We want a searchlight wagon for the train range: a four-wheeled toy wagon with a lamp that really lights from the track and that a child can aim by hand. It's for children of eight and up, used indoors, and it's the piece that should sell a night-time train set. It should look as if it carries its own power plant. We'd build 10,000 a year and need a works cost under 25 dollars. We're a metal toy works. Assembly is hand work at benches with simple jigs, and new tooling has to earn its money back in about two years.

It runs on our three-rail track: 32 mm gauge, 20 V on the centre rail, all three rail heads level, curves down to 350 mm radius. The wheel standard asks for 27.8 mm or more back to back, 29.4 at most over one flange and the other wheel's back, tyres at least 5.8 wide and flanges at most 2.4 deep. Use the E10 globe bulb we stock, 11 x 23 mm, 20 V, 2 W. Parents must be able to change it without tools. Keep the wagon under 185 mm long without its couplings, under 280 g, and under 110 mm above the rails wherever the lamp points, or it won't go through the tunnel.

The beam has to shine square across the track on either side, and tip from 15 degrees below level to 50 above. It should stay where it's put, yet move with no more than 2 N of finger push. Same limit for the on/off switch, which must be on the wagon. Children will shove anything past its end with 5 N or so, and they'll pick the wagon up by its lamp. It should couple to others like it at either end, and take 10 N pulling or pushing. No edges that cut fingers, please.

---

**What the track and the child ask for**

The track fixes the wheels, the supply and the tunnel. The bulb draws 2 W / 20 V = 0.1 A, so any clean metal contact will carry it. The hard loads come from the child: 10 N through the couplings, 5 N against the stops, and the wagon's weight hanging from its lamp. The lamp must also turn freely while it stays wired.

**Where the lamp stands**

A lamp at one end would leave the other end free for a long load. But its 48.8 mm plinth would then be centred about 49 mm from the middle, outside the axle at 36.5. I put it in the middle, with a dummy equipment box at one end for the power plant and the switch at the other. The deck is 146 x 52 mm, and 164.8 over the buffers.

The trunnions sit 72.4 mm above the rail heads. The lamp's furthest corner is 24.9 mm from them, so at its worst tilt it reaches 97.3 mm.

**A thin deck on two identical sides**

The deck is 0.5 mm steel with a buffer beam folded down at each end. It is tinned after forming, because ready-tinned sheet would leave its cut edges bare. Each handrail leg passes through the deck and through a ledge at the foot of the beam, 8 mm lower, which props it against bending.

The side frames are 0.8 mm steel with folded steps. One pressing serves both sides. The buffers' tails rivet its ends to the beams, and one of the plinth's two screws clamps its middle.

Working leaf springs would add parts at every wheel. The cost aim rules them out, so the springs are embossed in the 0.5 mm axle guards, and the 2.5 mm axles run in plain 2.7 mm holes.

**Wheels to the standard**

The wheels are die-cast zinc, pressed on rolled knurls to 28 mm back to back. With a 1.3 mm flange the check gauge is 29.3. Tyres are 6.2 wide and flanges 2.2 deep.

**Couplings for a tight curve**

On a 350 mm curve each drawbar must swing about 16 degrees: sin⁻¹((57 + 37) / 350), from the wagon's middle to its rivet and on to the midpoint between wagons. The slot in the beam allows 19.

A plain hook and loop pulls but does not push. Here a barbed hook drops between the lips of the next head, and when pushed its heel butts on a tongue below the pin, which holds it down. Hook and drawbar are 1 mm steel. At 10 N, with the pull at the top of the barb, the hook's neck sees 10 x 3.6 / 0.4 + 10 / 2.4, about 95 MPa. The pull also presses the hook down on the next drawbar's pin, with 10 x 4.6 / 15.8, about 2.9 N. Pulled at the top of its lips, that drawbar sees (10 x 8.3 + 2.9 x 13) / 0.9 + 10 / 5.4, about 136, where it rests on the buffer beam. A push acts at most 3.3 mm from the bar's middle and bends both less. Even soft sheet yields above 140.

**Current in by a leaf, out through the metal**

A roller pickup needs an arm, a pin and a separate spring. A single 0.35 mm stainless spring leaf does the same job. The rail lifts it 2.1 mm; taken as a straight leaf 50 mm long, it presses with 3 x 190,000 x 0.025 x 2.1 / 50³, about 0.24 N. It touches 34 mm from the wagon's middle, close to an axle, so it stays over the centre rail on curves. Its tip turns up to ride over gaps.

A bought switch would still need terminals and wiring. Instead, the pickup's insulated screw is also the pivot of a phosphor-bronze lever, which wipes over two brass screw heads. One feeds the lamp's lead; the other is idle and is the leaf's second fixing. Upturned brass lugs stop the lever. A 5 N shove at the knob puts 5 x 36 / 31, about 5.8 N, on a lug. Taken flatwise, that is 5.8 x 2.7 / 0.3, about 52 MPa; even annealed brass yields at about 75.

A second lead for the return would have to flex with every aim. The current goes back through drum, trunnions, yoke, plinth, frames and wheels. The price is masking the contact faces when painting.

**Holding the aim without clamps**

Thumb screws would hold the lamp, but a child would have to loosen them each time. Spring friction needs no setting.

The yoke turns on a shoulder screw under a curved washer of 16 N. With friction of 0.15 at mean radii of about 5 and 3 mm, that is about 19 Nmm, or 0.8 N at an arm. Each trunnion has a coil spring of 17 N inside the drum, which draws the wall against a sleeve on the arm. The two together give about 15 Nmm, or 0.7 N at the lamp's rim. The lamp weighs roughly 35 g, so even 10 mm off balance it would stay put.

The lead must not wind up, so a peg under the yoke runs in a groove of the plinth and stops it after 240 degrees. A 5 N shove at 25 mm puts 24 N on the peg. Taken at the peg's tip, that is 24 x 1.6 / 1.05, about 37 MPa at its root; die-cast zinc yields above 200.

**Cast where sheet would need extras**

A yoke bent from strip would need separate sleeves and a separate peg. Die-cast in zinc it has both, at the cost of slides in the die. Plinth and box are cast too, and hollow: a solid plinth would weigh 69 g, a quarter of the mass allowed.

**A front that comes off in one piece**

A screwed front needs a screwdriver. The brass bezel has two lugs folded in behind the window and reflector, so the three stay together. The same lugs turn into L slots in the drum, and two pips click home. A 44 degree turn frees the front and leaves the bulb exposed.

**Pressed, headed and bought**

At 10,000 a year press tools suit the sheet parts, and the drum, reflector and bezel are drawn. The deck's round holes stay clear of its bends. Special screws, trunnions and drawbar rivets are cold-headed; buffers and knob are turned brass. Bulb, holder, standard screws, nuts, clips, grommets, insulating bushes and hook pins are bought.

**Order of assembly**

1. Solder the handrails to the deck, and the guards and axle boxes to the side frames; then paint.
2. Press the wheels on. Pin the hooks, and rivet the drawbars under the deck.
3. Fit insulators, contacts, the lead with its tag, box, lever and pickup.
4. Rivet on one side, put in the wheelsets, then close the other side.
5. Screw down the plinth, then the yoke.
6. Hang the drum, with trunnions from outside and springs and clips through its mouth. Solder the lead to the holder, fit holder and bulb, and turn on the front.

**Check against the brief**

- Wheel standard: met, at 28 (least 27.8), 29.3 (most 29.4), 6.2 (least 5.8) and 2.2 mm (most 2.4). The check gauge has only 0.1 mm to spare, so the wheels must be pressed on against a gauge.
- Length without couplings: met, 164.8 mm against 185. Height: met, 97.3 mm against 110 at the worst tilt.
- Mass: estimated at 236 g, to be weighed.
- 350 mm curves: drawbar swing met, 19 degrees against 16; running to be tested.
- Stocked bulb, changed without tools: met.
- Square across the track: met, 96 degrees one way and 144 the other from the box end. A blind sector of 120 degrees remains over the switch end.
- Tilt: the lead is the only limit. I expect 17 below to 60 above, to be tested.
- Finger push: 0.8 N to pan and 0.7 N to tilt by calculation, about 1 N estimated to switch; all to be tested.
- 5 N shove: met at the pan peg and switch lugs. Tilt has no stop, so the lead's cord stops take the pull; to be tested.
- Lifting by the lamp: met. The weight is 2.3 N, against 16 N holding the yoke down.
- 10 N coupling load: hook and drawbar are within yield, the drawbar only just; it and the thin deck round the rivet are to be tested. The drawbars have no centring springs, so the child lines them up.
- Safe edges: to be tested. Deck, side frames and pickup are brushed and the small pressings tumbled. Tin and paint alone would not make the side frames' cut edges safe, so these are brushed before tinning, and both coats go over rounded edges. This adds handling to the works cost.
- Works cost: not costed. Shared pressings, embossed springs, the one-piece pickup and the metal return path serve it, but parts, finishes and bench time must be priced against the 25 dollars before release.
- Tooling paid back in about two years: not shown. Press tools and dies must be quoted and set against the earnings of 20,000 wagons.

design.py (build123d, millimetres) builds the pieces and their assembly, and ends with product, the parts list, where each made piece names the folder of its shop programs. Its other words: bodies: what moves as one, the first standing still; joins: how the copies of a body hold; joints: a tree, each at 0 in the pose drawn; holds_by: the pair that keeps a setting, or hand, or load; stops: copies that meet at the end of a range; rolls: how it runs on the floor; cables: drawn only; order: each copy with the way it comes from, and how far; show: about six seconds of the product at work; set: formed after fitting; along: threaded on before the wire is fixed; bends: pressed aside as the other moves; yearly: how many are made in a year; spec: the ratings, loads, sizes and flows of such a product; turn: leaves its place by turning. Part 1 of 2:

FILE: design.py
"""Tinplate searchlight wagon for three-rail O gauge track."""
from math import asin, atan, cos, degrees, hypot, radians, sin, tan

from build123d import *


# Deck and buffer beams
TIN, TIN_R = 0.5, 0.5  # thickness, inside radius of bends
DECK_L, DECK_W, DECK_Z, BEAM_H = 146, 52, 30.5, 8.5
SLOT_W, SLOT_TOP_W, SLOT_H = 16.8, 21.5, 5.1  # for the drawbar
BUFFER_Y, BUFFER_DROP, BUFFER_HOLE, BUFFER_TAIL = 19, 3.7, 2.6, 2.5
RAIL_X, RAIL_Y, RAIL_H, RAIL_D, RAIL_R, RAIL_HOLE = 70, 22.8, 14.5, 1.8, 2, 2
RAIL_LEG, LEDGE_W, LEDGE_L = 9.2, 5.3, 48.8  # each leg goes through the deck and through a ledge turned in from the foot of the beam
RAIL_SLOT = 2.8  # the far leg's slot takes up the scatter of the bent span; it is open in the ledge, and solder fills it
M25_HOLE, M3_HOLE = 2.7, 3.4

# Side frames
FRAME_T, SILL_Y, SILL_H = 0.8, 25.5, 6.7
FLANGE_L, FLANGE_W, END_W, END_PLAY, END_HOLE = 124, 8.8, 9.8, 0.15, 2.8  # under the deck and behind the beams
RIB_L, RIB_W, RIB_H, RIB_DROP = 137, 1, 0.8, 4.3
STEP_X, STEP_W, STEP_DROP, STEP_GUSSET = 64.6, 12.6, 13.8, 4.5
WINDOW_W, WINDOW_TOP, WINDOW_FOOT = 6.4, 7.1, 12.2
TREADS = [(WINDOW_TOP, WINDOW_W - 2 * FRAME_T, 3), (STEP_DROP, 9, 4.5)]  # drop, width, reach

# Axle guards, about the axle
GUARD_T, JOURNAL_HOLE = 0.5, 2.7
GUARD_SIDE = [(15.5, 15.6), (15.5, 6.3), (11.2, 6.3), (6.2, -3.9)]
GUARD_WINDOW = [(3.7, 7.7), (1.6, 11)]
TIE_L, TIE_W, TIE_Y = 15.6, 2.2, -4.9
SPRING_R, SPRING_Y, LEAF_PITCH, LEAF_ANGLES = 32, 6.9, 0.95, (21, 15, 11, 7.5)
EYE_X, EYE_Y, HORN_X = 12.8, 8.8, 4.7
PADS = [(0, 5.4, 4.4, 5.2, 0.6), (HORN_X, -0.3, 2, 6.6, 0.35), (-HORN_X, -0.3, 2, 6.6, 0.35), (0, TIE_Y, TIE_L - 0.6, 1.8, 0.45)]  # buckle, horn guides, tie bar
AXLEBOX_W, AXLEBOX_D, AXLEBOX_FOOT, AXLEBOX_BROW, AXLEBOX_LID, TAB_W = 6.4, 4.5, -3.5, 2.2, 20, 2.6

# Wheelsets: deep-flange O gauge standard, back-to-back 28, check gauge 29.3, tyre 6.2, tread coned 1 in 20
WHEELBASE, BACK_TO_BACK = 73, 28
FLANGE_D, FLANGE_T, TREAD_D, TYRE_W, RIM_D = 26, 1.3, 21.6, 6.2, 18.4
SPOKES, SPOKE_W, SPOKE_H, SPOKE_END, HUB_D = 10, 1.8, 2.5, 8.5, 6
AXLE_D, AXLE_L, KNURL_D, KNURL_L, HUB_END_D, END_FLOAT = 2.5, 53, 2.56, 5, 4.2, 0.5  # KNURL_D is over the crests
AXLE_Z = FLANGE_D / 2

# Couplers. A hook is lifted and dropped into the next wagon's head: its neck passes between the lips, it rests on the pin, and its barb pulls on the lips.
# Pushed, its heel butts on the tongue of that head, below the pin, which presses the hook down
BAR_T, BAR_R, BAR_W, BAR_X, BAR_PLAY = 1, 0.5, 5.4, 57, 0.3
BAR_DROP = 4.8
HEAD_W, HEAD_REAR, HEAD_FRONT, HEAD_H, HEAD_ARCH, LIP_H, LIP_GAP = 8.4, 24, 32.4, 8.8, 1.4, 4, 3.2
PIN_X, PIN_DROP, PIN_D, PIN_HOLE = 29, 1, 1.6, 1.8
EAR_W, EAR_TOP, EAR_DROP, STEM_X, STEM_W, NECK_W, NECK_L, BARB_DROP, BARB_H, HOOK_L = 5.4, 2.6, 8.5, 0.5, 3.9, 2.4, 4.1, 13.4, 4.6, 21
HEEL_L = 4.8  # behind the ears
HANG, HOOK_RANGE = 2, (-30.1, 249.3)  # the angle at which a hook hangs; from there until it meets its drawbar, or lies back on the deck
RIVET_D, RIVET_L, RIVET_TAIL = 3, 1.4, 2

# Plinth, equipment box and yoke
PLINTH_D, PLINTH_H, WALL, OPENING_W, PLINTH_SCREW_Y = 48.8, 5.5, 1.2, 14.5, 20.3
BOX_X, BOX_L, BOX_W, BOX_H, BOX_DRAFT, BOX_SCREW_X, FOOT_D, FOOT_T = 43.8, 22, 25, 8.3, 7, 29.2, 6.6, 0.8
PLINTH_TOP, PLINTH_RIBS, RIB_FOOT, BOSS_R, RELIEF = 1, 6, 0.8, 3.1, 0.7  # RELIEF takes the run-out of the pan screw's thread
PEG_D, PEG_X, PEG_Y = 2.2, 51.5, 5.5  # two pegs of the box are riveted under the deck
THRUST_D, PIVOT_D, PIVOT_HOLE, SPOT_D = 15, 3.6, 3.8, 8.4
STOP_R, STOP_D, STOP_L, GROOVE_W, GROOVE_H, PAN_RANGE = 5.2, 2.2, 1.6, 2.6, 1.4, (-30, 210)  # a peg under the yoke runs in a groove of the plinth
YOKE_W, ARM_T, YOKE_FLOOR, YOKE_BOW, YOKE_FOOT_W, ARM_TIP_R, TRUNNION_Z = 49.4, 2.7, 4.8, 22, 14.5, 2.8, 38.1
ARM_OVER, SLEEVE_D, SLEEVE_PLAY = 2, 3.4, 0.05
WAVE_BORE, WAVE_D, WAVE_T, WAVE_FREE, WAVE_GAP = 3.7, 8, 0.18, 1.1, 0.7  # friction washers of pan and switch: 40 N/mm, 16 N as fitted

# Lamp, along the beam from the trunnions
PAN, TILT = -24, 17
DRUM_D, DRUM_RIM, DRUM_BACK, DRUM_R, TRIM_PLAY = 39.6, 13, -17, 2.5, 0.1
TRUNNION_D, TRUNNION_HEAD, DRUM_HOLE, ARM_HOLE = 2, (3.6, 0.5), 2.2, 2.1
SPRING_D, SPRING_WIRE, SPRING_COILS, SPRING_FREE, SPRING_L = 3.6, 0.6, 5, 7.6, 5.6  # tilt friction: 8.5 N/mm, 17 N as fitted
CLIP_GROOVE, CLIP_D, CLIP_T = 1.5, 4, 0.4  # DIN 6799
BRASS, BEZEL_BORE, SKIRT, BEZEL_OPENING, DOTS, DOT_R = 0.4, 40.2, 5.5, 32, 37, 18.1
# Bayonet: two lugs of the bezel turn into L slots of the drum, and a pip on the tongue that each slot leaves clicks into a hole of the bezel
CATCH_W, CATCH_Z, CATCH_SLIT, CATCH_PLAY, LOCKED = 2.4, -3.9, 0.5, 0.15, -22
BAYONET_L, BAYONET_W, BAYONET_ENTRY = 18, 1, 3.4
PIP_H, PIP_R, PIP_LEAN, PIP_AT, PIP_HOLE, PIP_Z, FLARE_L, FLARE_ANGLE = 0.6, 1.2, 14, 10.5, 2.4, -1.6, 1.2, 20
REFLECTOR_D, REFLECTOR_HOLE, GLASS_D, GLASS_T = 39.8, 12.2, 39.4, 0.5
DISH_FLAT, DISH_R, DISH_FROM, DISH_TO, DISH_BEND = 6.5, 35, 38, 60, 1.2  # an arc between two slopes, close to a parabola whose focus is at the filament
HOLDER_FOOT, CAP_D = 4.5, 9.5  # E10
LEAD_D, LEAD_HOLE, LEAD_AT, LEAD_ANGLE, LEAD_Z = 1.6, 4, (-30, 13.5), 13, 2

# Switch and pickup
LEVER_X, LEVER_L, LEVER_W, LEVER_T, LEVER_ANGLE, LEVER_PRESS = -14, 36, 4.4, 0.8, 4, 0.4
CONTACT_X, CONTACT_Y, CONTACT_D, CONTACT_H, CONTACT_RAMP, CONTACT_THREAD = -40, 5.5, 4.7, 1.9, 0.6, 6.2
LUG_T, LUG_W, LUG_ROOT, LUG_L, LUG_TURN, LUG_LEAN, KNOB_TAIL = 0.8, 2.8, 4.4, 5, 28, 15, 1.8
KEY_X, KEY_W, KEY_HOLE, KEY_CLEAR = 4.6, 1.6, 2, 3  # a tongue of each stop lug passes clear through the deck into the insulating plate
BUSH_D, BUSH_T, BUSH_HOLE, PLATE_T, WASHER_T, TAG_T = 3.6, 0.5, 3.8, 1, 0.5, 0.3
PICKUP_T, PICKUP_W = 0.35, 7
PICKUP_PATH = [(0, 0), (4.5, 0), (14, -11.2), (34, -20), (48, -29.15), (59, -22.5)]  # as it hangs free, its tip 4 above the rail head
CHEESE = {2.5: (4.5, 1.8, 0.6), 3: (5.5, 2, 0.8)}  # ISO 1207: head diameter, height, slot
SLOT_DEPTH, RUN_OUT, BLANK_D = 0.75, 0.45, 2.2

GUARD_Y = SILL_Y - FRAME_T
HUB_L = GUARD_Y - GUARD_T - END_FLOAT - BACK_TO_BACK / 2
MOUTH_Z = DRUM_RIM + TRIM_PLAY + BRASS
CONTACT_TOP = BUSH_T + LUG_T + CONTACT_H
LEVER_CRANK = CONTACT_TOP - LEVER_PRESS - BUSH_T - WASHER_T
TERMINALS = [(CONTACT_X, CONTACT_Y), (CONTACT_X, -CONTACT_Y), (LEVER_X, 0)]
KEYS = [(CONTACT_X + KEY_X * cos(radians(LUG_TURN)), hand * (CONTACT_Y - KEY_X * sin(radians(LUG_TURN)))) for hand in (1, -1)]
ON_Z = (Align.CENTER, Align.CENTER, Align.MIN)
UNDER_Z = (Align.CENTER, Align.CENTER, Align.MAX)


def strip(plane, path, t, r, width):
    """Sheet of thickness t whose middle follows the path, bent to the inside radius r."""
    with BuildPart() as part:
        with BuildSketch(plane):
            with BuildLine():
                FilletPolyline(*path, radius=r + t / 2)
            trace(line_width=t)
        extrude(amount=width / 2, both=True)
    return part.part


def turned(profile):
    """A round piece about z from its corners (r, z) or (r, z, radius)."""
    with BuildPart() as part:
        with BuildSketch(Plane.XZ) as half:
            Polygon(*[p[:2] for p in profile], align=None)
            for r, z, radius in (p for p in profile if len(p) == 3):
                fillet(half.vertices().sort_by_distance((r, z))[0], radius)
        revolve(axis=Axis.Z)
    return part.part


def both_sides(half):
    """A symmetric outline from its right half."""
    return [*half, *[(-x, y) for x, y in reversed(half)]]


def tail(d, grip, head_d, head_h, riveted):
    """A rivet's tail below z = 0: with its head as set, or straight with the same volume."""
    with BuildPart() as part:
        if riveted:
            Cylinder(d / 2, grip + head_h, align=UNDER_Z)
            with Locations((0, 0, -grip)):
                Cone(head_d / 2 - head_h, head_d / 2, head_h, align=UNDER_Z)
        else:
            small = head_d - 2 * head_h
            Cylinder(d / 2, grip + head_h * (head_d**2 + head_d * small + small**2) / (3 * d**2), align=UNDER_Z)
    return part.part


def make_deck():
    x, foot = (DECK_L - TIN) / 2, TIN / 2 - BEAM_H
    with BuildPart() as deck:
        add(strip(Plane.XZ, both_sides([(DECK_L / 2 - LEDGE_W, foot), (x, foot), (x, -TIN / 2)]), TIN, TIN_R, DECK_W))
        with BuildSketch(Plane.XY.offset(foot)):
            with GridLocations(0, LEDGE_L + DECK_W, 1, 2):
                RectangleRounded(DECK_L - 3, DECK_W, 0.4)
        extrude(amount=TIN, both=True, mode=Mode.SUBTRACT)
        with BuildSketch():
            with Locations((0, -RAIL_Y)), GridLocations(2 * RAIL_X, 0, 2, 1):
                Circle(RAIL_HOLE / 2)
            with Locations((0, RAIL_Y)), GridLocations(2 * RAIL_X, 0, 2, 1):
                SlotOverall(RAIL_SLOT, RAIL_HOLE, rotation=90)
        extrude(amount=-BEAM_H, mode=Mode.SUBTRACT)
        with Locations((0, LEDGE_L / 2, foot)), GridLocations(2 * RAIL_X, 0, 2, 1):
            Box(RAIL_HOLE, LEDGE_L - 2 * RAIL_Y, 2 * TIN, mode=Mode.SUBTRACT)
        with BuildSketch(Plane.YZ.offset(x), Plane.YZ.offset(-x)):
            Polygon(*both_sides([(SLOT_W / 2, -SLOT_H), (SLOT_W / 2, BAR_T - BAR_DROP + 0.3), (SLOT_TOP_W / 2, -1.5), (SLOT_TOP_W / 2, 0)]), align=None)
        extrude(amount=1.1, both=True, mode=Mode.SUBTRACT)
        with BuildSketch(Plane.YZ):
            with Locations((BUFFER_Y, -BUFFER_DROP), (-BUFFER_Y, -BUFFER_DROP)):
                Circle(BUFFER_HOLE / 2)
        extrude(amount=DECK_L, both=True, mode=Mode.SUBTRACT)
        with BuildSketch():
            for d, places in [
                (RIVET_TAIL + 0.1, [(BAR_X, 0), (-BAR_X, 0)]),
                (M3_HOLE, [(0, PLINTH_SCREW_Y), (0, -PLINTH_SCREW_Y)]),
                (M25_HOLE, [(BOX_SCREW_X, 0)]),
                (PEG_D + 0.2, [(PEG_X, PEG_Y), (PEG_X, -PEG_Y)]),
                (BUSH_HOLE, TERMINALS),
                (KEY_CLEAR, KEYS),
                (LEAD_HOLE, [LEAD_AT]),
            ]:
                with Locations(*places):
                    Circle(d / 2)
        extrude(amount=-TIN, mode=Mode.SUBTRACT)
    return deck.part


def make_side_frame(rib=True):
    """Sill with a step at each end; its outer face is y = 0, the top of the deck z = 0."""
    t, end, bend = FRAME_T, DECK_L / 2 - TIN - END_PLAY, FRAME_T + TIN_R
    top, end_top = TIN + bend, TIN + TIN_R + 0.1
    with BuildPart() as frame:
        with BuildSketch(Plane.XZ) as web:
            with Locations((0, -top)):
                Rectangle(end - bend, SILL_H - top, align=(Align.MIN, Align.MAX))
            with Locations((end - bend, -top)):
                Rectangle(end - bend - FLANGE_L / 2 - t, bend - 0.1, align=(Align.MAX, Align.MIN))
            with Locations((STEP_X, -top)):
                Rectangle(STEP_W, STEP_DROP - top, align=(Align.CENTER, Align.MAX))
            fillet(web.vertices().sort_by_distance((STEP_X - STEP_W / 2, -SILL_H))[0], STEP_GUSSET)
            fillet(web.vertices().group_by(Axis.Y)[0], 1.2)
            with Locations((STEP_X, 0.4 - WINDOW_TOP)):
                RectangleRounded(WINDOW_W, WINDOW_FOOT - WINDOW_TOP + 0.4, 0.35, align=(Align.CENTER, Align.MAX), mode=Mode.SUBTRACT)
        extrude(amount=-t)
        for drop, width, reach in TREADS:
            z = -drop - bend + t / 2
            add(strip(Plane.YZ.offset(STEP_X), [(t / 2, 0.5 - drop), (t / 2, z), (-reach, z)], t, TIN_R, width))
            fillet(frame.edges().filter_by(Axis.Z).group_by(Axis.Y)[0], 0.8)
        add(strip(Plane.XY.offset(-(end_top + SILL_H) / 2), [(end - 2, t / 2), (end - t / 2, t / 2), (end - t / 2, END_W)], t, TIN_R, SILL_H - end_top))
        with Locations(Plane.YZ.offset(end)), Locations((SILL_Y - BUFFER_Y, -BUFFER_DROP)):
            Cylinder(END_HOLE / 2, 2, mode=Mode.SUBTRACT)
        mirror(about=Plane.YZ)
        add(strip(Plane.YZ, [(t / 2, -top - 1), (t / 2, -TIN - t / 2), (FLANGE_W, -TIN - t / 2)], t, TIN_R, FLANGE_L))
        with Locations((0, SILL_Y - PLINTH_SCREW_Y, 0)):
            Hole(M3_HOLE / 2)
        for sunk, mode in [(0, Mode.ADD), (t, Mode.SUBTRACT)] if rib else []:
            with BuildSketch(Plane.XZ.offset(-sunk)):
                with Locations((0, -RIB_DROP)):
                    RectangleRounded(RIB_L + 2 * RIB_H, RIB_W + 2 * RIB_H, RIB_H + 0.4)
            extrude(amount=RIB_H, taper=45, mode=mode)
    return frame.part


def guard_outline():
    with BuildSketch() as outline:
        Polygon(*both_sides(GUARD_SIDE[::-1]), align=None)
        corners = outline.vertices().group_by(Axis.Y)
        fillet(corners[-1] + corners[1].sort_by(Axis.X)[::3], 2)
        with Locations((0, TIE_Y)):
            SlotOverall(TIE_L, TIE_W)
    return outline.sketch


def guard_form():
    """All that lies under the guard's outer skin: a flat with the embossed leaf spring, horn guides and tie bar."""
    with BuildPart() as form:
        Box(50, 50, 6, align=UNDER_Z)
        for k, angle in enumerate(LEAF_ANGLES):
            for z, width in (0, 1.4), (0.4, 0.5):
                with BuildSketch(Plane.XY.offset(z)):
                    with BuildLine(mode=Mode.PRIVATE):
                        leaf = CenterArc((0, SPRING_Y + SPRING_R), SPRING_R + k * LEAF_PITCH, 270 - angle, 2 * angle)
                    SlotArc(leaf, width)
            loft(ruled=True)
        for x, y, length, width, high in PADS:
            for z in 0, high:
                with BuildSketch(Plane.XY.offset(z)):
                    with Locations((x, y)):
                        RectangleRounded(length - 2.4 * z, width - 2.4 * z, 0.85 - 1.2 * z)
            loft(ruled=True)
        with Locations((0, EYE_Y, -1.4)), GridLocations(2 * EYE_X, 0, 2, 1):
            Sphere(2.4)
        with Locations((0, -0.3, -0.1)), GridLocations(2 * HORN_X, 2, 2, 3):
            Sphere(0.65)
    return form.part


def guard_openings():
    with BuildSketch() as openings:
        Polygon(*both_sides(GUARD_WINDOW), align=None)
        fillet(openings.vertices(), 0.3)
        Circle(JOURNAL_HOLE / 2)
        with GridLocations(AXLEBOX_W - GUARD_T, 0, 2, 1):
            Rectangle(GUARD_T + 0.2, TAB_W + 0.2)
    return openings.sketch


def make_axle_guard():
    form = guard_form()
    with BuildPart() as guard:
        add(form)
        add(form.moved(Pos(0, 0, -GUARD_T)), mode=Mode.SUBTRACT)
        extrude(guard_outline() - guard_openings(), amount=2, both=True, mode=Mode.INTERSECT)
    return guard.part


def make_axle_box():
    """Covers the end of the axle; its two tabs go through the guard."""
    t, x, z = GUARD_T, (AXLEBOX_W - GUARD_T) / 2, AXLEBOX_D - GUARD_T / 2
    r, lid = t / 2, AXLEBOX_D - 1.2
    rise = AXLEBOX_BROW - AXLEBOX_FOOT
    with BuildPart() as box:
        add(strip(Plane.XZ.offset(-AXLEBOX_FOOT - rise / 2), [(-x, 0), (-x, z), (x, z), (x, 0)], t, r, rise))
        with BuildSketch(Plane.XY):
            with GridLocations(2 * x, 0, 2, 1):
                Rectangle(t, TAB_W)
        extrude(amount=-t - 0.5)
        brow = AXLEBOX_BROW + t
        add(strip(Plane.YZ, [(0, z), (brow, z), (brow + lid * tan(radians(AXLEBOX_LID)), z - lid)], t, r, AXLEBOX_W - 2 * (t + r)))
    return box.part


def make_handrail():
    with BuildPart() as rail:
        with BuildLine(Plane.YZ):
            FilletPolyline(*both_sides([(RAIL_Y, -RAIL_LEG), (RAIL_Y, RAIL_H)]), radius=RAIL_R)
        with BuildSketch(Plane((0, RAIL_Y, -RAIL_LEG))):
            Circle(RAIL_D / 2)
        sweep()
    return rail.part


BUFFER_NECK = [(2.1, 8), (2.1, 6.2)]
BUFFER = [(0, 9.4), (1.6, 9.4, 6), (3.6, 8.9, 0.4), (3.6, 8), *BUFFER_NECK, (3.05, 6.2, 0.3), (3.05, 5.5, 0.3), (2.8, 5.2), (3.3, 1.1), (3.65, 0.8), (3.65, 0), (0, 0)]


def make_buffer(riveted=True):
    """Its tail rivets the side frame to the buffer beam."""
    with BuildPart() as buffer:
        add(turned(BUFFER))
        add(tail(BUFFER_TAIL, TIN + END_PLAY + FRAME_T, 4, 0.7, riveted))
    return buffer.part


def make_wheel(bore=AXLE_D):
    """Its back is z = 0; the end of its hub limits the end float."""
    tread, flange, rim, hub = TREAD_D / 2, FLANGE_D / 2, RIM_D / 2, HUB_D / 2
    with BuildPart() as wheel:
        add(turned([(0, 0), (flange, 0, 0.4), (flange, FLANGE_T - 0.5, 0.35), (tread, FLANGE_T, 0.5), (tread - (TYRE_W - FLANGE_T) / 20, TYRE_W, 0.2),
                    (rim, TYRE_W), (rim - 0.2, SPOKE_H, 0.4), (hub, SPOKE_H, 0.4), (HUB_END_D / 2, HUB_L, 0.3), (0, HUB_L)]))
        with BuildSketch(Plane.XY.offset(SPOKE_H)) as gaps:
            Circle(SPOKE_END)
            with PolarLocations(0, SPOKES):
                Rectangle(flange, SPOKE_W - 0.4, align=(Align.MIN, Align.CENTER), mode=Mode.SUBTRACT)
            fillet(gaps.vertices(), 0.45)
        extrude(amount=-SPOKE_H, taper=4, mode=Mode.SUBTRACT)
        if bore:
            Hole(bore / 2)
    return wheel.part


KNURL = (BACK_TO_BACK / 2, BACK_TO_BACK / 2 + KNURL_L)


def make_axle(knurled=True):
    """Plain wire. The wheels slide on and are pressed to gauge over two straight knurls, whose crests cut their own grooves."""
    r, end = AXLE_D / 2, AXLE_L / 2
    seat = [(r, KNURL[0]), (KNURL_D / 2, KNURL[0]), (KNURL_D / 2, KNURL[1]), (r, KNURL[1])] if knurled else []
    half = [*seat, (r, end - 0.4), (r - 0.3, end), (0, end)]
    return turned([*[(x, -z) for x, z in reversed(half)], *half])


def make_drawbar():
    """About its rivet, x outward, the top of the deck at z = 0. The lips of the head catch the next wagon's barb."""
    t, bend = BAR_T, BAR_T + BAR_R
    high, low, cheek = -TIN - BAR_PLAY - t / 2, t / 2 - BAR_DROP, (HEAD_W - BAR_T) / 2
    front, top = HEAD_FRONT - bend, HEAD_H - BAR_DROP
    with BuildPart() as bar:
        add(strip(Plane.XZ, [(-5, high), (6, high), (6 + high - low, low), (front + 5, low)], t, BAR_R, 10))
        with BuildSketch():
            SlotCenterPoint((front / 2, 0), (0, 0), BAR_W)
            Circle(3.5)
            Circle(RIVET_D / 2 + 0.1, mode=Mode.SUBTRACT)
        extrude(amount=-2 * BAR_DROP, mode=Mode.INTERSECT)
        add(strip(Plane.YZ.offset((HEAD_REAR + front) / 2), [(0, low), (cheek, low), (cheek, top)], t, BAR_R, front - HEAD_REAR))
        with BuildSketch(Plane.XZ.offset(-cheek)):
            with BuildLine():
                arch = ThreePointArc((HEAD_REAR, top), ((HEAD_REAR + front) / 2, top + HEAD_ARCH), (front, top))
                Line(arch @ 0, arch @ 1)
            make_face()
        extrude(amount=t / 2, both=True)
        add(strip(Plane.XY.offset(top - LIP_H / 2), [(front - 1, cheek), (HEAD_FRONT - t / 2, cheek), (HEAD_FRONT - t / 2, LIP_GAP / 2)], t, BAR_R, LIP_H))
        split(bisect_by=Plane.XZ, keep=Keep.BOTTOM)
        mirror(about=Plane.XZ)
        with BuildSketch(Plane.XZ):
            with Locations((PIN_X - 1.4, 2)):
                Circle(1.4)
                Rectangle(3, 2, align=(Align.CENTER, Align.MAX), mode=Mode.SUBTRACT)
            with Locations((PIN_X, -PIN_DROP)):
                Circle(PIN_HOLE / 2)
        extrude(amount=HEAD_W, both=True, mode=Mode.SUBTRACT)
    return bar.part


SADDLE_W = HEAD_W + 2 * (BAR_PLAY + BAR_T)

def make_hook():
    """About its pin, hanging; the barb is two wings folded outward from the stem."""
    t, bend = BAR_T, BAR_T + BAR_R
    ear, floor, stem, wing = (SADDLE_W - t) / 2, t / 2 - EAR_DROP, STEM_X + t / 2, NECK_W / 2 + bend - t / 2
    barb_l = HOOK_L - BARB_DROP - NECK_W / 2
    with BuildPart() as hook:
        add(strip(Plane.YZ, [(-ear, EAR_TOP), (-ear, floor), (ear, floor), (ear, EAR_TOP)], t, BAR_R, EAR_W))
        fillet(hook.edges().filter_by(Axis.Y).group_by(Axis.Z)[-1], 1)
        with Locations((STEM_X - BAR_R - 0.3, 0, floor)):
            Box(EAR_W, STEM_W + 2 * t, 2 * t, align=(Align.MIN, Align.CENTER, Align.CENTER), mode=Mode.SUBTRACT)
        add(strip(Plane.XZ, [(-HEEL_L, floor), (stem, floor), (stem, NECK_L - BARB_DROP)], t, BAR_R, STEM_W))
        fillet(hook.edges().filter_by(Axis.Z).group_by(Axis.X)[0], 0.5)
        with BuildSketch(Plane.YZ.offset(STEM_X)):
            with Locations((0, NECK_L - BARB_DROP)):
                Rectangle(NECK_W, NECK_L + barb_l, align=(Align.CENTER, Align.MAX))
            with Locations((0, -BARB_DROP - barb_l)):
                Circle(NECK_W / 2)
        extrude(amount=t)
        add(strip(Plane.XY.offset(-BARB_DROP - barb_l / 2), [(BARB_H, -wing), (stem, -wing), (stem, wing), (BARB_H, wing)], t, BAR_R, barb_l))
        with BuildSketch(Plane.XZ):
            Polygon((STEM_X + bend, -BARB_DROP - barb_l), (BARB_H, -BARB_DROP - barb_l), (BARB_H, -BARB_DROP - t), align=None)
            Circle(PIN_HOLE / 2)
        extrude(amount=SADDLE_W, both=True, mode=Mode.SUBTRACT)
    return hook.part


def make_drawbar_rivet(riveted=True):
    """Its shoulder, at z = 0, bears under the deck and leaves the drawbar free"""
    with BuildPart() as rivet:
        add(turned([(0, 0), (RIVET_D / 2, 0), (RIVET_D / 2, RIVET_L), (2.8, RIVET_L), (2.8, RIVET_L + 1, 0.4), (0, RIVET_L + 1)]))
        add(tail(RIVET_TAIL, TIN, 3.6, 0.6, riveted))
    return rivet.part


def make_box(hollow=True, riveted=True):
    """Dummy equipment box, about the middle of its underside."""
    foot, peg = BOX_SCREW_X - BOX_X, tail(PEG_D, TIN, 3.6, 0.7, riveted)
    with BuildPart() as box:
        with BuildSketch():
            Rectangle(BOX_L, BOX_W)
        extrude(amount=BOX_H, taper=BOX_DRAFT)
        fillet(box.edges() - box.edges().group_by(Axis.Z)[0], 0.5)
        with BuildSketch():
            SlotCenterPoint((foot + 2, 0), (foot, 0), FOOT_D)
        extrude(amount=FOOT_T, taper=3)
        with Locations((foot, 0)):
            Hole(M25_HOLE / 2)
        if hollow:
            with BuildSketch() as room:
                Rectangle(BOX_L - 2 * WALL, BOX_W - 2 * WALL)
                with Locations((PEG_X - BOX_X + 2, 0)), GridLocations(0, 2 * PEG_Y, 1, 2):
                    SlotOverall(7, 3, mode=Mode.SUBTRACT)
                fillet(room.vertices(), 1.2)
            extrude(amount=BOX_H - WALL, taper=BOX_DRAFT - 2, mode=Mode.SUBTRACT)
            fillet(box.faces().filter_by(Plane.XY).sort_by(Axis.Z)[-2].edges(), 0.4)
        with Locations((PEG_X - BOX_X, 0)), GridLocations(0, 2 * PEG_Y, 1, 2):
            add(peg)
    return box.part


def plinth_outside():
    """The ends of the groove in its top stop the pan before the lead is taut."""
    play = degrees((GROOVE_W - STOP_D) / 2 / STOP_R)
    with BuildPart() as outside:
        add(turned([(0, 0), (PLINTH_D / 2, 0), (PLINTH_D / 2 - 0.25, PLINTH_H, 0.6), (0, PLINTH_H)]))
        with BuildSketch(Plane.XY.offset(PLINTH_H)):
            with BuildLine(mode=Mode.PRIVATE):
                track = CenterArc((0, 0), STOP_R, 90 + PAN + PAN_RANGE[0] + play, PAN_RANGE[1] - PAN_RANGE[0] - 2 * play)
            SlotArc(track, GROOVE_W)
        extrude(amount=-GROOVE_H, taper=5, mode=Mode.SUBTRACT)
        with Locations((0, 0, PLINTH_H)):
            Cone(M25_HOLE / 2 - 0.05, M25_HOLE / 2, RELIEF, align=UNDER_Z, mode=Mode.SUBTRACT)
    return outside.part


def plinth_pockets(hub, deep):
    with BuildPart() as pockets:
        with BuildSketch() as plan:
            Circle(PLINTH_D / 2 - WALL)
            Circle(hub, mode=Mode.SUBTRACT)
            with PolarLocations(0, PLINTH_RIBS, start_angle=90):
                Rectangle(PLINTH_D / 2, RIB_FOOT, align=(Align.MIN, Align.CENTER), mode=Mode.SUBTRACT)
            with GridLocations(0, 2 * PLINTH_SCREW_Y + BOSS_R, 1, 2):
                SlotOverall(3 * BOSS_R, 2 * BOSS_R, rotation=90, mode=Mode.SUBTRACT)
            fillet(plan.vertices().filter_by(lambda v: abs(v.Y) > 0.1), 0.8)
        extrude(amount=deep, taper=3)
        fillet(pockets.edges().group_by(Axis.Z)[-1], 0.4)
    return pockets.part


def make_plinth(tapped=True):
    """A hollow disc, thicker under the groove; the switch lever comes out of its side."""
    inside, ceiling = PLINTH_D / 2 - WALL, PLINTH_H - PLINTH_TOP
    with BuildPart() as plinth:
        add(plinth_outside())
        add(plinth_pockets(THRUST_D / 2, ceiling), mode=Mode.SUBTRACT)
        add(plinth_pockets(BOSS_R, ceiling - GROOVE_H), mode=Mode.SUBTRACT)
        with GridLocations(0, 2 * PLINTH_SCREW_Y, 1, 2):
            Cone(M3_HOLE / 2 + 0.15, M3_HOLE / 2, PLINTH_H, align=ON_Z, mode=Mode.SUBTRACT)
        with BuildSketch():
            with Locations((-inside, 0)):
                Rectangle(6, OPENING_W)
        extrude(amount=ceiling, taper=3, mode=Mode.SUBTRACT)
        if tapped:
            Hole(2.5 / 2)
    return plinth.part


def make_thrust_washer():
    """Turns with the yoke's peg, and covers the groove."""
    with BuildPart() as washer:
        Cylinder(THRUST_D / 2, TIN, align=ON_Z)
        Hole(PIVOT_HOLE / 2)
        with Locations((0, STOP_R)):
            Hole(STOP_D / 2 + 0.1)
    return washer.part


def yoke_bow(half, bow, draft):
    """A half ellipse with straight legs, which narrows (or widens) both ways from the parting plane y = 0."""
    with BuildPart() as part:
        for y in -YOKE_FOOT_W, 0, YOKE_FOOT_W:
            less = abs(y) * tan(radians(draft))
            with BuildSketch(Plane.XZ.offset(y)):
                with BuildLine():
                    arc = EllipticalCenterArc((0, YOKE_BOW), half - less, bow - less, start_angle=180, arc_size=180)
                    Polyline(arc @ 1, (half - less, 2 * YOKE_BOW), (less - half, 2 * YOKE_BOW), arc @ 0)
                make_face()
        loft(ruled=True)
    return part.part


def make_yoke(drilled=True):
    """Stands on z = 0; the trunnions lie along x."""
    with BuildPart() as yoke:
        add(yoke_bow(YOKE_W / 2, YOKE_BOW + 0.3, 1.5))
        add(yoke_bow(YOKE_W / 2 - ARM_T, YOKE_BOW - YOKE_FLOOR - 0.1, -1.5), mode=Mode.SUBTRACT)
        with BuildSketch(Plane.YZ) as side:
            Polygon(*both_sides([(YOKE_FOOT_W / 2, -1), (ARM_TIP_R, TRUNNION_Z + ARM_OVER)]), align=None)
            fillet(side.vertices().group_by(Axis.Y)[-1], ARM_TIP_R)
        extrude(amount=YOKE_W, both=True, mode=Mode.INTERSECT)
        flanks = yoke.faces().filter_by(GeomType.PLANE).filter_by(lambda f: abs(f.normal_at().Y) > 0.9)
        fillet([e for f in flanks for e in f.edges() if e.length > 2 * ARM_T], 0.7)
        split(bisect_by=Plane.XY)
        with Locations((0, STOP_R)):
            Cone(STOP_D / 2 - 0.1, STOP_D / 2, STOP_L, align=UNDER_Z)
        with BuildSketch(*[Plane.YZ.rotated((0, 0, turn)).offset(DRUM_D / 2 + SLEEVE_PLAY) for turn in (0, 180)]):
            with Locations((0, TRUNNION_Z)):
                Circle(SLEEVE_D / 2)
        extrude(amount=(YOKE_W - ARM_T - DRUM_D) / 2)
        with Locations((0, 0, YOKE_FLOOR)):
            Cone(SPOT_D / 2, SPOT_D / 2 + 0.2, 2, align=ON_Z, mode=Mode.SUBTRACT)
        if drilled:
            Hole(PIVOT_HOLE / 2)
            with Locations(Plane.YZ), Locations((0, TRUNNION_Z)):
                Hole(ARM_HOLE / 2)
    return yoke.part


def slotted(body, top, width):
    with BuildPart() as screw:
        add(body)
        with Locations((0, 0, top)):
            Box(8, width, SLOT_DEPTH, align=UNDER_Z, mode=Mode.SUBTRACT)
    return screw.part


def headed_screw(head, thread, finished):
    """M2.5 below z = 0, under a slotted head; or its blank, before slotting and rolling."""
    crest = [(1.25, -thread), (1.25, -RUN_OUT), (BLANK_D / 2, -RUN_OUT)] if finished else [(BLANK_D / 2, -thread)]
    body = turned([(0, -thread), *crest, (BLANK_D / 2, 0), *head])
    return slotted(body, head[-1][1], CHEESE[2.5][2]) if finished else body


def shoulder_screw(shoulder, thread, head_d, head_h, finished):
    """The shoulder is screwed down tight, and sets the squeeze of a wave washer."""
    r, top = PIVOT_D / 2, shoulder + head_h
    return headed_screw([(r, 0), (r, shoulder), (head_d / 2, shoulder), (head_d / 2, top, 0.4), (0, top)], thread, finished)


def make_contact_screw(finished=True):
    return headed_screw([(CONTACT_D / 2, 0), (CONTACT_D / 2, CONTACT_H - CONTACT_RAMP, 0.3), (1.1, CONTACT_H, 1.5), (0, CONTACT_H)], CONTACT_THREAD, finished)


PAN_SCREW = (TIN + YOKE_FLOOR + WAVE_GAP, 4.8, 5, 2.2)  # shoulder, thread, head diameter and height
LEVER_SCREW = (LEVER_T + WAVE_GAP, 6, 5.5, 1.3)


def make_pan_screw(finished=True):
    return shoulder_screw(*PAN_SCREW, finished)


def make_lever_screw(finished=True):
    return shoulder_screw(*LEVER_SCREW, finished)


def drum_form(grow):
    """The inside of the drum, or with grow its outside."""
    r, floor = DRUM_D / 2 - TIN + grow, DRUM_BACK + TIN - grow
    with BuildPart() as form:
        add(turned([(0, floor), (r, floor, DRUM_R + grow), (r, DRUM_RIM + 6), (0, DRUM_RIM + 6)]))
        with PolarLocations(r - grow + PIP_H - PIP_R, 2, start_angle=PIP_AT), Locations(Pos(0, 0, DRUM_RIM) * Rot(0, PIP_LEAN, 0)):
            Cylinder(PIP_R + grow, 12)
    return form.part


LEAD_WAY = Vector(-sin(radians(LEAD_ANGLE)), -cos(radians(LEAD_ANGLE)), 0)


def bayonet_slot():
    """Corners (y, z) of the slot on the +x side; the tongue's tip is bevelled to lead the lug in."""
    end, tip, front = BAYONET_L / 2, BAYONET_L / 2 - BAYONET_ENTRY, MOUTH_Z + GLASS_T + CATCH_Z + CATCH_PLAY
    return [(end, DRUM_RIM + 1), (tip, DRUM_RIM + 1), (tip, front + 0.6), (tip - 2, front), (-end, front), (-end, front - BAYONET_W), (end, front - BAYONET_W)]


def make_drum():
    with BuildPart() as drum:
        add(drum_form(TIN))
        add(drum_form(0), mode=Mode.SUBTRACT)
        split(bisect_by=Plane.XY.offset(DRUM_RIM), keep=Keep.BOTTOM)
        with BuildSketch(Plane.YZ, Plane.YZ.rotated((0, 0, 180))):
            Polygon(*bayonet_slot(), align=None)
        extrude(amount=DRUM_D, mode=Mode.SUBTRACT)
        Hole(M25_HOLE / 2)
        with Locations(Plane.YZ):
            Hole(DRUM_HOLE / 2)
        with Locations(Plane((0, 0, LEAD_Z), z_dir=LEAD_WAY)):
            Cylinder(LEAD_HOLE / 2, DRUM_D, align=ON_Z, mode=Mode.SUBTRACT)
    return drum.part


CLIP_SEAT = (YOKE_W - DRUM_D) / 2 + TIN + 0.08 + SPRING_L  # the spring's rim meets the curved wall 0.08 early
TRUNNION_GROOVE = (0.1 - CLIP_SEAT, -CLIP_SEAT - CLIP_T)


def make_trunnion(grooved=True):
    """Put in from outside the arm. Inside the drum a spring behind a clip draws the wall against the sleeve."""
    r, (head_d, head_h), (start, stop) = TRUNNION_D / 2, TRUNNION_HEAD, TRUNNION_GROOVE
    groove = [(r, start), (CLIP_GROOVE / 2, start), (CLIP_GROOVE / 2, stop), (r, stop)] if grooved else []
    return turned([(0, head_h), (head_d / 2, head_h, 0.35), (head_d / 2, 0), (r, 0), *groove, (r, stop - 0.9), (r - 0.3, stop - 1.3), (0, stop - 1.3)])


def make_trunnion_spring():
    return make_washer(SPRING_D - 2 * SPRING_WIRE, SPRING_D, SPRING_L)


def reflector_form(grow):
    """All that lies in front of the mirror, or with grow in front of its back; the face of the rim is z = 0."""
    depth = DISH_BEND * (1 - cos(radians(DISH_FROM))) + DISH_R * (cos(radians(DISH_FROM)) - cos(radians(DISH_TO)))
    with BuildPart() as form:
        with BuildSketch(Plane.XZ) as half:
            with BuildLine():
                corner = JernArc((DISH_FLAT, -depth - grow), (1, 0), DISH_BEND + grow, DISH_FROM)
                side = JernArc(corner @ 1, corner % 1, DISH_R + grow, DISH_TO - DISH_FROM)
                Polyline(side @ 1, (0, 1), (0, -depth - grow), corner @ 0)
            make_face()
            with Locations((0, -grow)):
                Rectangle(DRUM_D, 5, align=Align.MIN)
            fillet(half.vertices().sort_by_distance((BEZEL_OPENING / 2, -grow))[0], DISH_BEND - grow)
        revolve(axis=Axis.Z)
    return form.part


def make_reflector():
    with BuildPart() as reflector:
        add(reflector_form(BRASS))
        add(reflector_form(0), mode=Mode.SUBTRACT)
        Cylinder(REFLECTOR_D / 2, DRUM_D, mode=Mode.INTERSECT)
        Hole(REFLECTOR_HOLE / 2)
    return reflector.part


def make_window():
    with BuildPart() as window:
        Cylinder(GLASS_D / 2, GLASS_T, align=ON_Z)
    return window.part


def bezel_form(grow):
    """The inside of the bezel, or with grow its outside: two beads, and dummy rivets between them. It bears on the window at z = 0."""
    r, bead, flare = BEZEL_BORE / 2, 0.45, (SKIRT + FLARE_L) * tan(radians(FLARE_ANGLE))
    with BuildPart() as form:
        with BuildSketch(Plane.XZ):
            Polygon((0, grow), (0, -2 * SKIRT), (r + grow + flare, -2 * SKIRT), (r + grow, FLARE_L - SKIRT), (r + grow, -0.1), (r - bead, -0.1), (r - bead, grow), align=None)
            with Locations((r - bead, -0.1)):
                Circle(bead + grow)
            with Locations((BEZEL_OPENING / 2 + 0.3, -bead)):
                Circle(0.8 + grow)
        revolve(axis=Axis.Z)
        with Locations((0, 0, -0.25)), PolarLocations(DOT_R, DOTS, start_angle=90 - LOCKED):
            Sphere(0.58 + grow)
    return form.part


def bezel_slits():
    """They free a lug in each side of the skirt; drawn in y and z."""
    with BuildSketch() as slits:
        with Locations((0, CATCH_Z + 2 * BRASS)), GridLocations(CATCH_W + CATCH_SLIT, 0, 2, 1):
            Rectangle(CATCH_SLIT, SKIRT, align=(Align.CENTER, Align.MAX))
    return slits.sketch


def make_bezel(folded=True):
    """Its lugs are folded in behind window and reflector, so that the three come off as one."""
    r, root, z = (BEZEL_BORE + BRASS) / 2, CATCH_Z + BRASS, CATCH_Z - BRASS / 2
    with BuildPart() as lugs:
        with BuildSketch(Plane.XZ):
            with BuildLine():
                FilletPolyline((r, root + BRASS), (r, z), (r - SKIRT - CATCH_Z - BRASS / 8, z), radius=1.5 * BRASS)
            trace(line_width=BRASS)
        revolve(axis=Axis.Z)
        Box(2 * BEZEL_BORE, CATCH_W, 2 * SKIRT, mode=Mode.INTERSECT)
    with BuildPart() as bezel:
        add(bezel_form(BRASS))
        add(bezel_form(0), mode=Mode.SUBTRACT)
        split(bisect_by=Plane.XY.offset(-SKIRT))
        Hole(BEZEL_OPENING / 2)
        with Locations(Pos(0, 0, PIP_Z) * Rot(0, 0, PIP_AT - LOCKED) * Rot(0, 90, 0)):
            Hole(PIP_HOLE / 2)
        extrude(Plane.YZ * bezel_slits(), amount=BEZEL_BORE, both=True, mode=Mode.SUBTRACT)
        if folded:
            with Locations((0, 0, root + BRASS)):
                Box(2 * BEZEL_BORE, CATCH_W + CATCH_SLIT, SKIRT, align=UNDER_Z, mode=Mode.SUBTRACT)
            add(lugs.part)
    return bezel.part


def make_lever():
    """Cranked up so that it wipes the heads of the contact screws; it points along -x."""
    low, high = LEVER_T / 2, LEVER_T / 2 + LEVER_CRANK
    with BuildPart() as lever:
        add(strip(Plane.XZ, [(5, low), (-5, low), (-8.5, high), (-LEVER_L - 5, high)], LEVER_T, 2 * LEVER_T, 10))
        with BuildSketch():
            SlotCenterPoint((-LEVER_L / 2, 0), (0, 0), LEVER_W)
            Circle(WAVE_D / 2 + 0.3)
            Circle(PIVOT_HOLE / 2, mode=Mode.SUBTRACT)
            with Locations((-LEVER_L, 0)):
                Circle(KNOB_TAIL / 2 + 0.05, mode=Mode.SUBTRACT)
        extrude(amount=5, both=True, mode=Mode.INTERSECT)
    return lever.part


KNOB = [(0, 8.6), (2.25, 8.6, 1.9), (1.25, 2.2, 1.5), (2.1, 1, 0.5), (2.1, 0), (0, 0)]


def make_knob(riveted=True):
    with BuildPart() as knob:
        add(turned(KNOB))
        add(tail(KNOB_TAIL, LEVER_T, 3, 0.5, riveted))
    return knob.part


def make_stop_lug():
    """A washer whose upturned tab stops the lever."""
    t, lean = LUG_T, radians(LUG_LEAN)
    path = [(-KEY_X, 0.1 - BUSH_T - TIN - PLATE_T), (-KEY_X, t / 2), (LUG_ROOT, t / 2), (LUG_ROOT + LUG_L * sin(lean), t / 2 + LUG_L * cos(lean))]
    with BuildPart() as lug:
        add(strip(Plane.XZ, path, t, t, 10))
        with BuildSketch():
            Circle(3.3)
            Rectangle(10, LUG_W, align=(Align.MIN, Align.CENTER))
            Rectangle(10, KEY_W, align=(Align.MAX, Align.CENTER))
            Circle(M25_HOLE / 2, mode=Mode.SUBTRACT)
        extrude(amount=10, both=True, mode=Mode.INTERSECT)
        fillet(lug.faces().sort_by(Axis.Z)[-1].edges().sort_by(SortBy.LENGTH)[:2], 0.8)
    return lug.part


def make_insulating_plate():  # under the deck
    with BuildPart() as plate:
        with BuildSketch():
            with Locations(((CONTACT_X + LEVER_X) / 2, 0)):
                RectangleRounded(LEVER_X - CONTACT_X + 12, 2 * CONTACT_Y + 10.5, 2)
            with Locations(*TERMINALS):
                Circle(BUSH_HOLE / 2, mode=Mode.SUBTRACT)
            with Locations(*KEYS):
                Circle(KEY_HOLE / 2, mode=Mode.SUBTRACT)
        extrude(amount=-PLATE_T)
    return plate.part


def make_pickup():
    """Slides on the centre rail; about the lever's screw, its top at z = 0. Its tail goes under the nut of the idle contact, which keeps it straight."""
    second = (CONTACT_X - LEVER_X, -CONTACT_Y)
    with BuildPart() as pickup:
        add(strip(Plane.XZ, [(x, z - PICKUP_T / 2) for x, z in PICKUP_PATH], PICKUP_T, 3, PICKUP_W))
        fillet(pickup.faces().sort_by(Axis.X)[-1].edges().sort_by(SortBy.LENGTH)[:2], 2)
        with BuildSketch():
            SlotCenterPoint(Vector(second) / 2, second, PICKUP_W)
        extrude(amount=-PICKUP_T)
        with Locations((0, 0), second):
            Hole(M25_HOLE / 2)
    return pickup.part


# Bought parts
def make_screw(d, length):
    head, high, slot = CHEESE[d]
    return slotted(turned([(0, -length), (d / 2, -length), (d / 2, 0), (head / 2, 0), (head / 2, high, 0.45), (0, high)]), high, slot)


def make_nut(d, flats, high):
    with BuildPart() as nut:
        with BuildSketch():
            RegularPolygon(flats / 2, 6, major_radius=False)
            Circle(d / 2, mode=Mode.SUBTRACT)
        extrude(amount=high)
    return nut.part


def make_hook_pin():
    """Semi-tubular rivet; its hollow end is rolled over, which leaves the shank straight and the hook free."""
    r, grip = PIN_D / 2, SADDLE_W + 0.1
    roll = [(1.35, -grip), (1.35, -grip - 0.4, 0.25), (0.55, -grip - 0.4, 0.25), (0.55, 0.5 - grip), (0, 0.8 - grip)]
    return turned([(0, 1), (1, 1, 1.5), (1.8, 0.3), (1.8, 0), (r, 0), (r, -grip), *roll])


def make_wave_washer():
    """Bowed one way, at its fitted height."""
    rise = WAVE_GAP - WAVE_T
    r = (WAVE_D**2 / 4 + rise**2) / (2 * rise)
    with BuildPart() as washer:
        with BuildSketch(Plane.XZ):
            with Locations((0, rise - r)):
                Circle(r + WAVE_T)
                Circle(r, mode=Mode.SUBTRACT)
        extrude(amount=WAVE_D, both=True)
        Cylinder(WAVE_D / 2, 4 * WAVE_GAP, mode=Mode.INTERSECT)
        Hole(WAVE_BORE / 2)
    return washer.part


def make_clip():
    with BuildPart() as clip:
        with BuildSketch():
            Circle(CLIP_D / 2)
            Circle(CLIP_GROOVE / 2, mode=Mode.SUBTRACT)
            Rectangle(CLIP_D, 0.85 * CLIP_GROOVE, align=(Align.MIN, Align.CENTER), mode=Mode.SUBTRACT)
        extrude(amount=CLIP_T)
    return clip.part


def make_washer(bore, d, high=WASHER_T):
    return turned([(bore / 2, 0), (d / 2, 0), (d / 2, high), (bore / 2, high)])


def make_bush():
    """Insulating shoulder washer; its flange stands on z = 0."""
    return turned([(1.3, -1.2), (BUSH_D / 2, -1.2), (BUSH_D / 2, 0), (3, 0), (3, BUSH_T), (1.3, BUSH_T)])


def make_grommet():
    r = LEAD_HOLE / 2
    return turned([(LEAD_D / 2, 0.5), (r + 0.6, 0.5, 0.2), (r + 0.6, 0), (r, 0), (r, -TIN), (r + 0.6, -TIN), (r + 0.6, -TIN - 0.5, 0.2), (LEAD_D / 2, -TIN - 0.5)])


def make_cord_stop():
    """Crimped on the lead behind a grommet, it keeps a pull off the soldered ends"""
    return turned([(LEAD_D / 2, -TIN - 0.5), (2.5, -TIN - 0.5), (2.5, -TIN - 2), (LEAD_D / 2, -TIN - 2)])


TAG_L = 6


def make_solder_tag():
    with BuildPart() as tag:
        with BuildSketch():
            Circle(2.6)
            SlotCenterPoint((TAG_L / 2, 0), (TAG_L, 0), 2.6)
            Circle(M25_HOLE / 2, mode=Mode.SUBTRACT)
        extrude(amount=-TAG_T)
    return tag.part

def make_lamp_holder():
    """E10 shell on a tapped metal foot; the tag leads to its insulated centre contact"""
    with BuildPart() as holder:
        add(turned([(1.25, 0), (5.2, 0), (5.2, 13), (CAP_D / 2, 13), (CAP_D / 2, HOLDER_FOOT), (0, HOLDER_FOOT), (0, 4.1), (1.25, 4.1)]))
        with Locations((0, -7, HOLDER_FOOT - 1)):
            Box(2.6, 5, TAG_T)
    return holder.part


def make_bulb():
    """E10 globe, 11 x 23; its centre contact is z = 0."""
    with BuildPart() as bulb:
        add(turned([(0, 0), (1.6, 0), (CAP_D / 2, 2.5), (CAP_D / 2, 12), (4, 12), (4, 16), (0, 16)]))
        with Locations((0, 0, 17.5)):
            Sphere(5.5)
    return bulb.part


# Places
DECK = Pos(0, 0, DECK_Z)
UNDER = Pos(0, 0, DECK_Z - TIN - PLATE_T)
FLIP = Rot(180, 0, 0)
ENDS = [Rot(0, 0, 0), Rot(0, 0, 180)]
GUARDS = [side * Pos(x, -GUARD_Y, AXLE_Z) * Rot(90, 0, 0) for side in ENDS for x in (-WHEELBASE / 2, WHEELBASE / 2)]
AXLES = [Pos(x, 0, AXLE_Z) * Rot(90, 0, 0) for x in (-WHEELBASE / 2, WHEELBASE / 2)]
BARS = [end * Pos(BAR_X, 0, DECK_Z) for end in ENDS]
HOOKS = [bar * Pos(PIN_X, 0, -PIN_DROP) for bar in BARS]
YOKE = Pos(0, 0, DECK_Z + PLINTH_H + TIN) * Rot(0, 0, PAN)
LAMP = YOKE * Pos(0, 0, TRUNNION_Z) * Rot(90 - TILT, 0, 0)
ARMS = [LAMP * side * Rot(0, 90, 0) * Pos(0, 0, YOKE_W / 2) for side in ENDS]
MOUTH = LAMP * Pos(0, 0, MOUTH_Z)
HOLDER = LAMP * Pos(0, 0, DRUM_BACK + TIN)
LEVER = Pos(LEVER_X, 0, DECK_Z + BUSH_T + WASHER_T) * Rot(0, 0, -LEVER_ANGLE)
CONTACTS = [Pos(CONTACT_X, hand * CONTACT_Y, DECK_Z + BUSH_T) * Rot(0, 0, 180 - hand * LUG_TURN) for hand in (1, -1)]
NUT_SEATS = [UNDER * Pos(*at, -under) * FLIP for at, under in zip(TERMINALS, (TAG_T, PICKUP_T, PICKUP_T))]
TAG = UNDER * Pos(CONTACT_X, CONTACT_Y) * Rot(0, 0, 20)
OUTLET = DECK * Pos(*LEAD_AT)
INLET = LAMP * Plane(LEAD_WAY * DRUM_D / 2 + Vector(0, 0, LEAD_Z), z_dir=LEAD_WAY).location

if __name__ == "__main__":
    frame, guard, axle_box, handrail, buffer = make_side_frame(), make_axle_guard(), make_axle_box(), make_handrail(), make_buffer()
    wheel, axle, drawbar, hook, hook_pin, rivet = make_wheel(), make_axle(), make_drawbar(), make_hook(), make_hook_pin(), make_drawbar_rivet()
    trunnion, lug, bush, grommet, cord_stop = make_trunnion(), make_stop_lug(), make_bush(), make_grommet(), make_cord_stop()
    contact, plinth_screw, nut, plinth_nut = make_contact_screw(), make_screw(3, 10), make_nut(2.5, 5, 2), make_nut(3, 5.5, 2.4)
    short_screw, wave, spring, clip, washer = make_screw(2.5, 4), make_wave_washer(), make_trunnion_spring(), make_clip(), make_washer(2.7, 6)
    assembly = Compound(children=[
        DECK * make_deck(),  # Deck-1
        *[side * Pos(0, -SILL_Y, DECK_Z) * frame for side in ENDS],  # Side frame
        *[place * guard for place in GUARDS],  # Axle guard
        *[place * axle_box for place in GUARDS],  # Axle box
        *[end * Pos(RAIL_X, 0, DECK_Z) * handrail for end in ENDS],  # Handrail
        *[end * Pos(DECK_L / 2, y, DECK_Z - BUFFER_DROP) * Rot(0, 90, 0) * buffer for end in ENDS for y in (-BUFFER_Y, BUFFER_Y)],  # Buffer
        *[place * axle for place in AXLES],  # Axle
        *[place * Rot(turn, 0, 0) * Pos(0, 0, BACK_TO_BACK / 2) * wheel for place in AXLES for turn in (0, 180)],  # Wheel
        *[place * drawbar for place in BARS],  # Drawbar
        *[place * Pos(0, 0, -TIN) * FLIP * rivet for place in BARS],  # Drawbar rivet
        *[place * Rot(0, HANG, 0) * hook for place in HOOKS],  # Hook
        *[Pos(place.position) * Rot(90, 0, 0) * Pos(0, 0, SADDLE_W / 2 + 0.05) * hook_pin for place in HOOKS],  # Hook pin
        DECK * Pos(BOX_X, 0) * make_box(),  # Box-1
        DECK * Pos(BOX_SCREW_X, 0, FOOT_T) * Rot(0, 0, 50) * short_screw,  # Box screw, thread lock-1
        DECK * Pos(BOX_SCREW_X, 0, -TIN) * FLIP * nut,  # Box nut-1
        DECK * make_plinth(),  # Plinth-1
        *[side * DECK * Pos(0, -PLINTH_SCREW_Y, PLINTH_H) * plinth_screw for side in ENDS],  # Plinth screw, thread lock
        *[side * DECK * Pos(0, -PLINTH_SCREW_Y, -TIN - FRAME_T) * FLIP * plinth_nut for side in ENDS],  # Plinth nut
        YOKE * Pos(0, 0, -TIN) * make_thrust_washer(),  # Thrust washer-1
        YOKE * make_yoke(),  # Yoke-1
        YOKE * Pos(0, 0, YOKE_FLOOR) * wave,  # Wave washer-1
        YOKE * Pos(0, 0, -TIN) * make_pan_screw(),  # Pan screw, thread lock-1
        LAMP * make_drum(),  # Drum-1
        *[place * trunnion for place in ARMS],  # Trunnion
        *[place * Pos(0, 0, -CLIP_SEAT) * spring for place in ARMS],  # Trunnion spring
        *[place * Pos(0, 0, -CLIP_SEAT - CLIP_T) * clip for place in ARMS],  # Trunnion clip
        HOLDER * make_lamp_holder(),  # Lamp holder-1
        LAMP * Pos(0, 0, DRUM_BACK) * FLIP * short_screw,  # Holder screw, thread lock-1
        HOLDER * Pos(0, 0, HOLDER_FOOT) * make_bulb(),  # Bulb-1
        MOUTH * make_reflector(),  # Reflector-1
        MOUTH * make_window(),  # Window-1
        MOUTH * Pos(0, 0, GLASS_T) * Rot(0, 0, LOCKED) * make_bezel(),  # Bezel-1
        *[place * grommet for place in (OUTLET, INLET)],  # Grommet
        *[place * cord_stop for place in (OUTLET, INLET)],  # Cord stop
        *[DECK * Pos(*at) * bush for at in TERMINALS],  # Insulating bush
        DECK * Pos(0, 0, -TIN) * make_insulating_plate(),  # Insulating plate-1
        *[place * lug for place in CONTACTS],  # Stop lug
        *[place * Pos(0, 0, LUG_T) * Rot(0, 0, 90) * contact for place in CONTACTS],  # Contact screw
        TAG * make_solder_tag(),  # Solder tag-1
        *[place * washer for place in NUT_SEATS],  # Terminal spring washer
        *[place * Pos(0, 0, WASHER_T) * nut for place in NUT_SEATS],  # Terminal nut
        UNDER * Pos(LEVER_X, 0) * make_pickup(),  # Pickup-1
        LEVER * Pos(0, 0, -WASHER_T) * washer,  # Lever washer-1
        LEVER * make_lever(),  # Switch lever-1
        LEVER * Pos(0, 0, LEVER_T) * wave,  # Wave washer-2
        LEVER * make_lever_screw(),  # Lever screw-1
        LEVER * Pos(-LEVER_L, 0, LEVER_CRANK + LEVER_T) * make_knob(),  # Knob-1
    ])


def made(folder, material, finish, **more):
    return {"folder": folder, "material": material, "finish": finish, **more}


def copies(name, *numbers):
    return [f"{name}-{n}" for n in numbers]


def put(names, side, travel=15):
    return {"put": names, "from": list(side), "travel": travel}


def point(place, *at):
    return list((place * Pos(*at)).position)


def way(place, *along):
    return list((place * Pos(*along)).position - place.position)


def thread(d, pitch, start, end, male=True):
    return [{"male": male, "d": d, "pitch": pitch, "from": [0, 0, start], "to": [0, 0, end]}]


OCHRE, BLACK = "#b8923f paint", "black paint"
STEEL = "steel DC01"
UP, DOWN, BEAM, BACK = (0, 0, 1), (0, 0, -1), way(LAMP, 0, 0, 1), way(LAMP, 0, 0, -1)
SWING = degrees(atan(SLOT_W / 2 / (DECK_L / 2 - BAR_X)) - asin(BAR_W / 2 / hypot(SLOT_W / 2, DECK_L / 2 - BAR_X)))
THROW = 7.7  # of the lever, from the middle to either stop

product = {
    "name": "Tinplate toy searchlight wagon, O gauge",
    "yearly": 10000,
    "pieces": {
        "Deck": made("deck", STEEL, OCHRE),
        "Side frame": made("side_frame", STEEL, BLACK),
        "Axle guard": made("axle_guard", STEEL, BLACK),
        "Axle box": made("axle_box", STEEL, BLACK),
        "Handrail": made("handrail", "mild steel S235", BLACK),
        "Buffer": made("buffer", "brass C260", "nickel", set=True),
        "Axle": made("axle", "cold-heading steel C10C", "nickel"),
        "Wheel": made("wheel", "zinc", "zinc"),
        "Drawbar": made("drawbar", STEEL, "blackened steel"),
        "Drawbar rivet": made("drawbar_rivet", "cold-heading steel C10C", "blackened steel", set=True),
        "Hook": made("hook", STEEL, "blackened steel"),
        "Box": made("box", "zinc", OCHRE, set=True),
        "Plinth": made("plinth", "zinc", OCHRE, threads=thread(2.5, 0.45, 0, PLINTH_H - RELIEF, male=False)),
        "Thrust washer": made("thrust_washer", STEEL, "nickel"),
        "Yoke": made("yoke", "zinc", OCHRE),
        "Pan screw, thread lock": made("pan_screw", "cold-heading steel C10C", "nickel", threads=thread(2.5, 0.45, -RUN_OUT, -PAN_SCREW[1])),
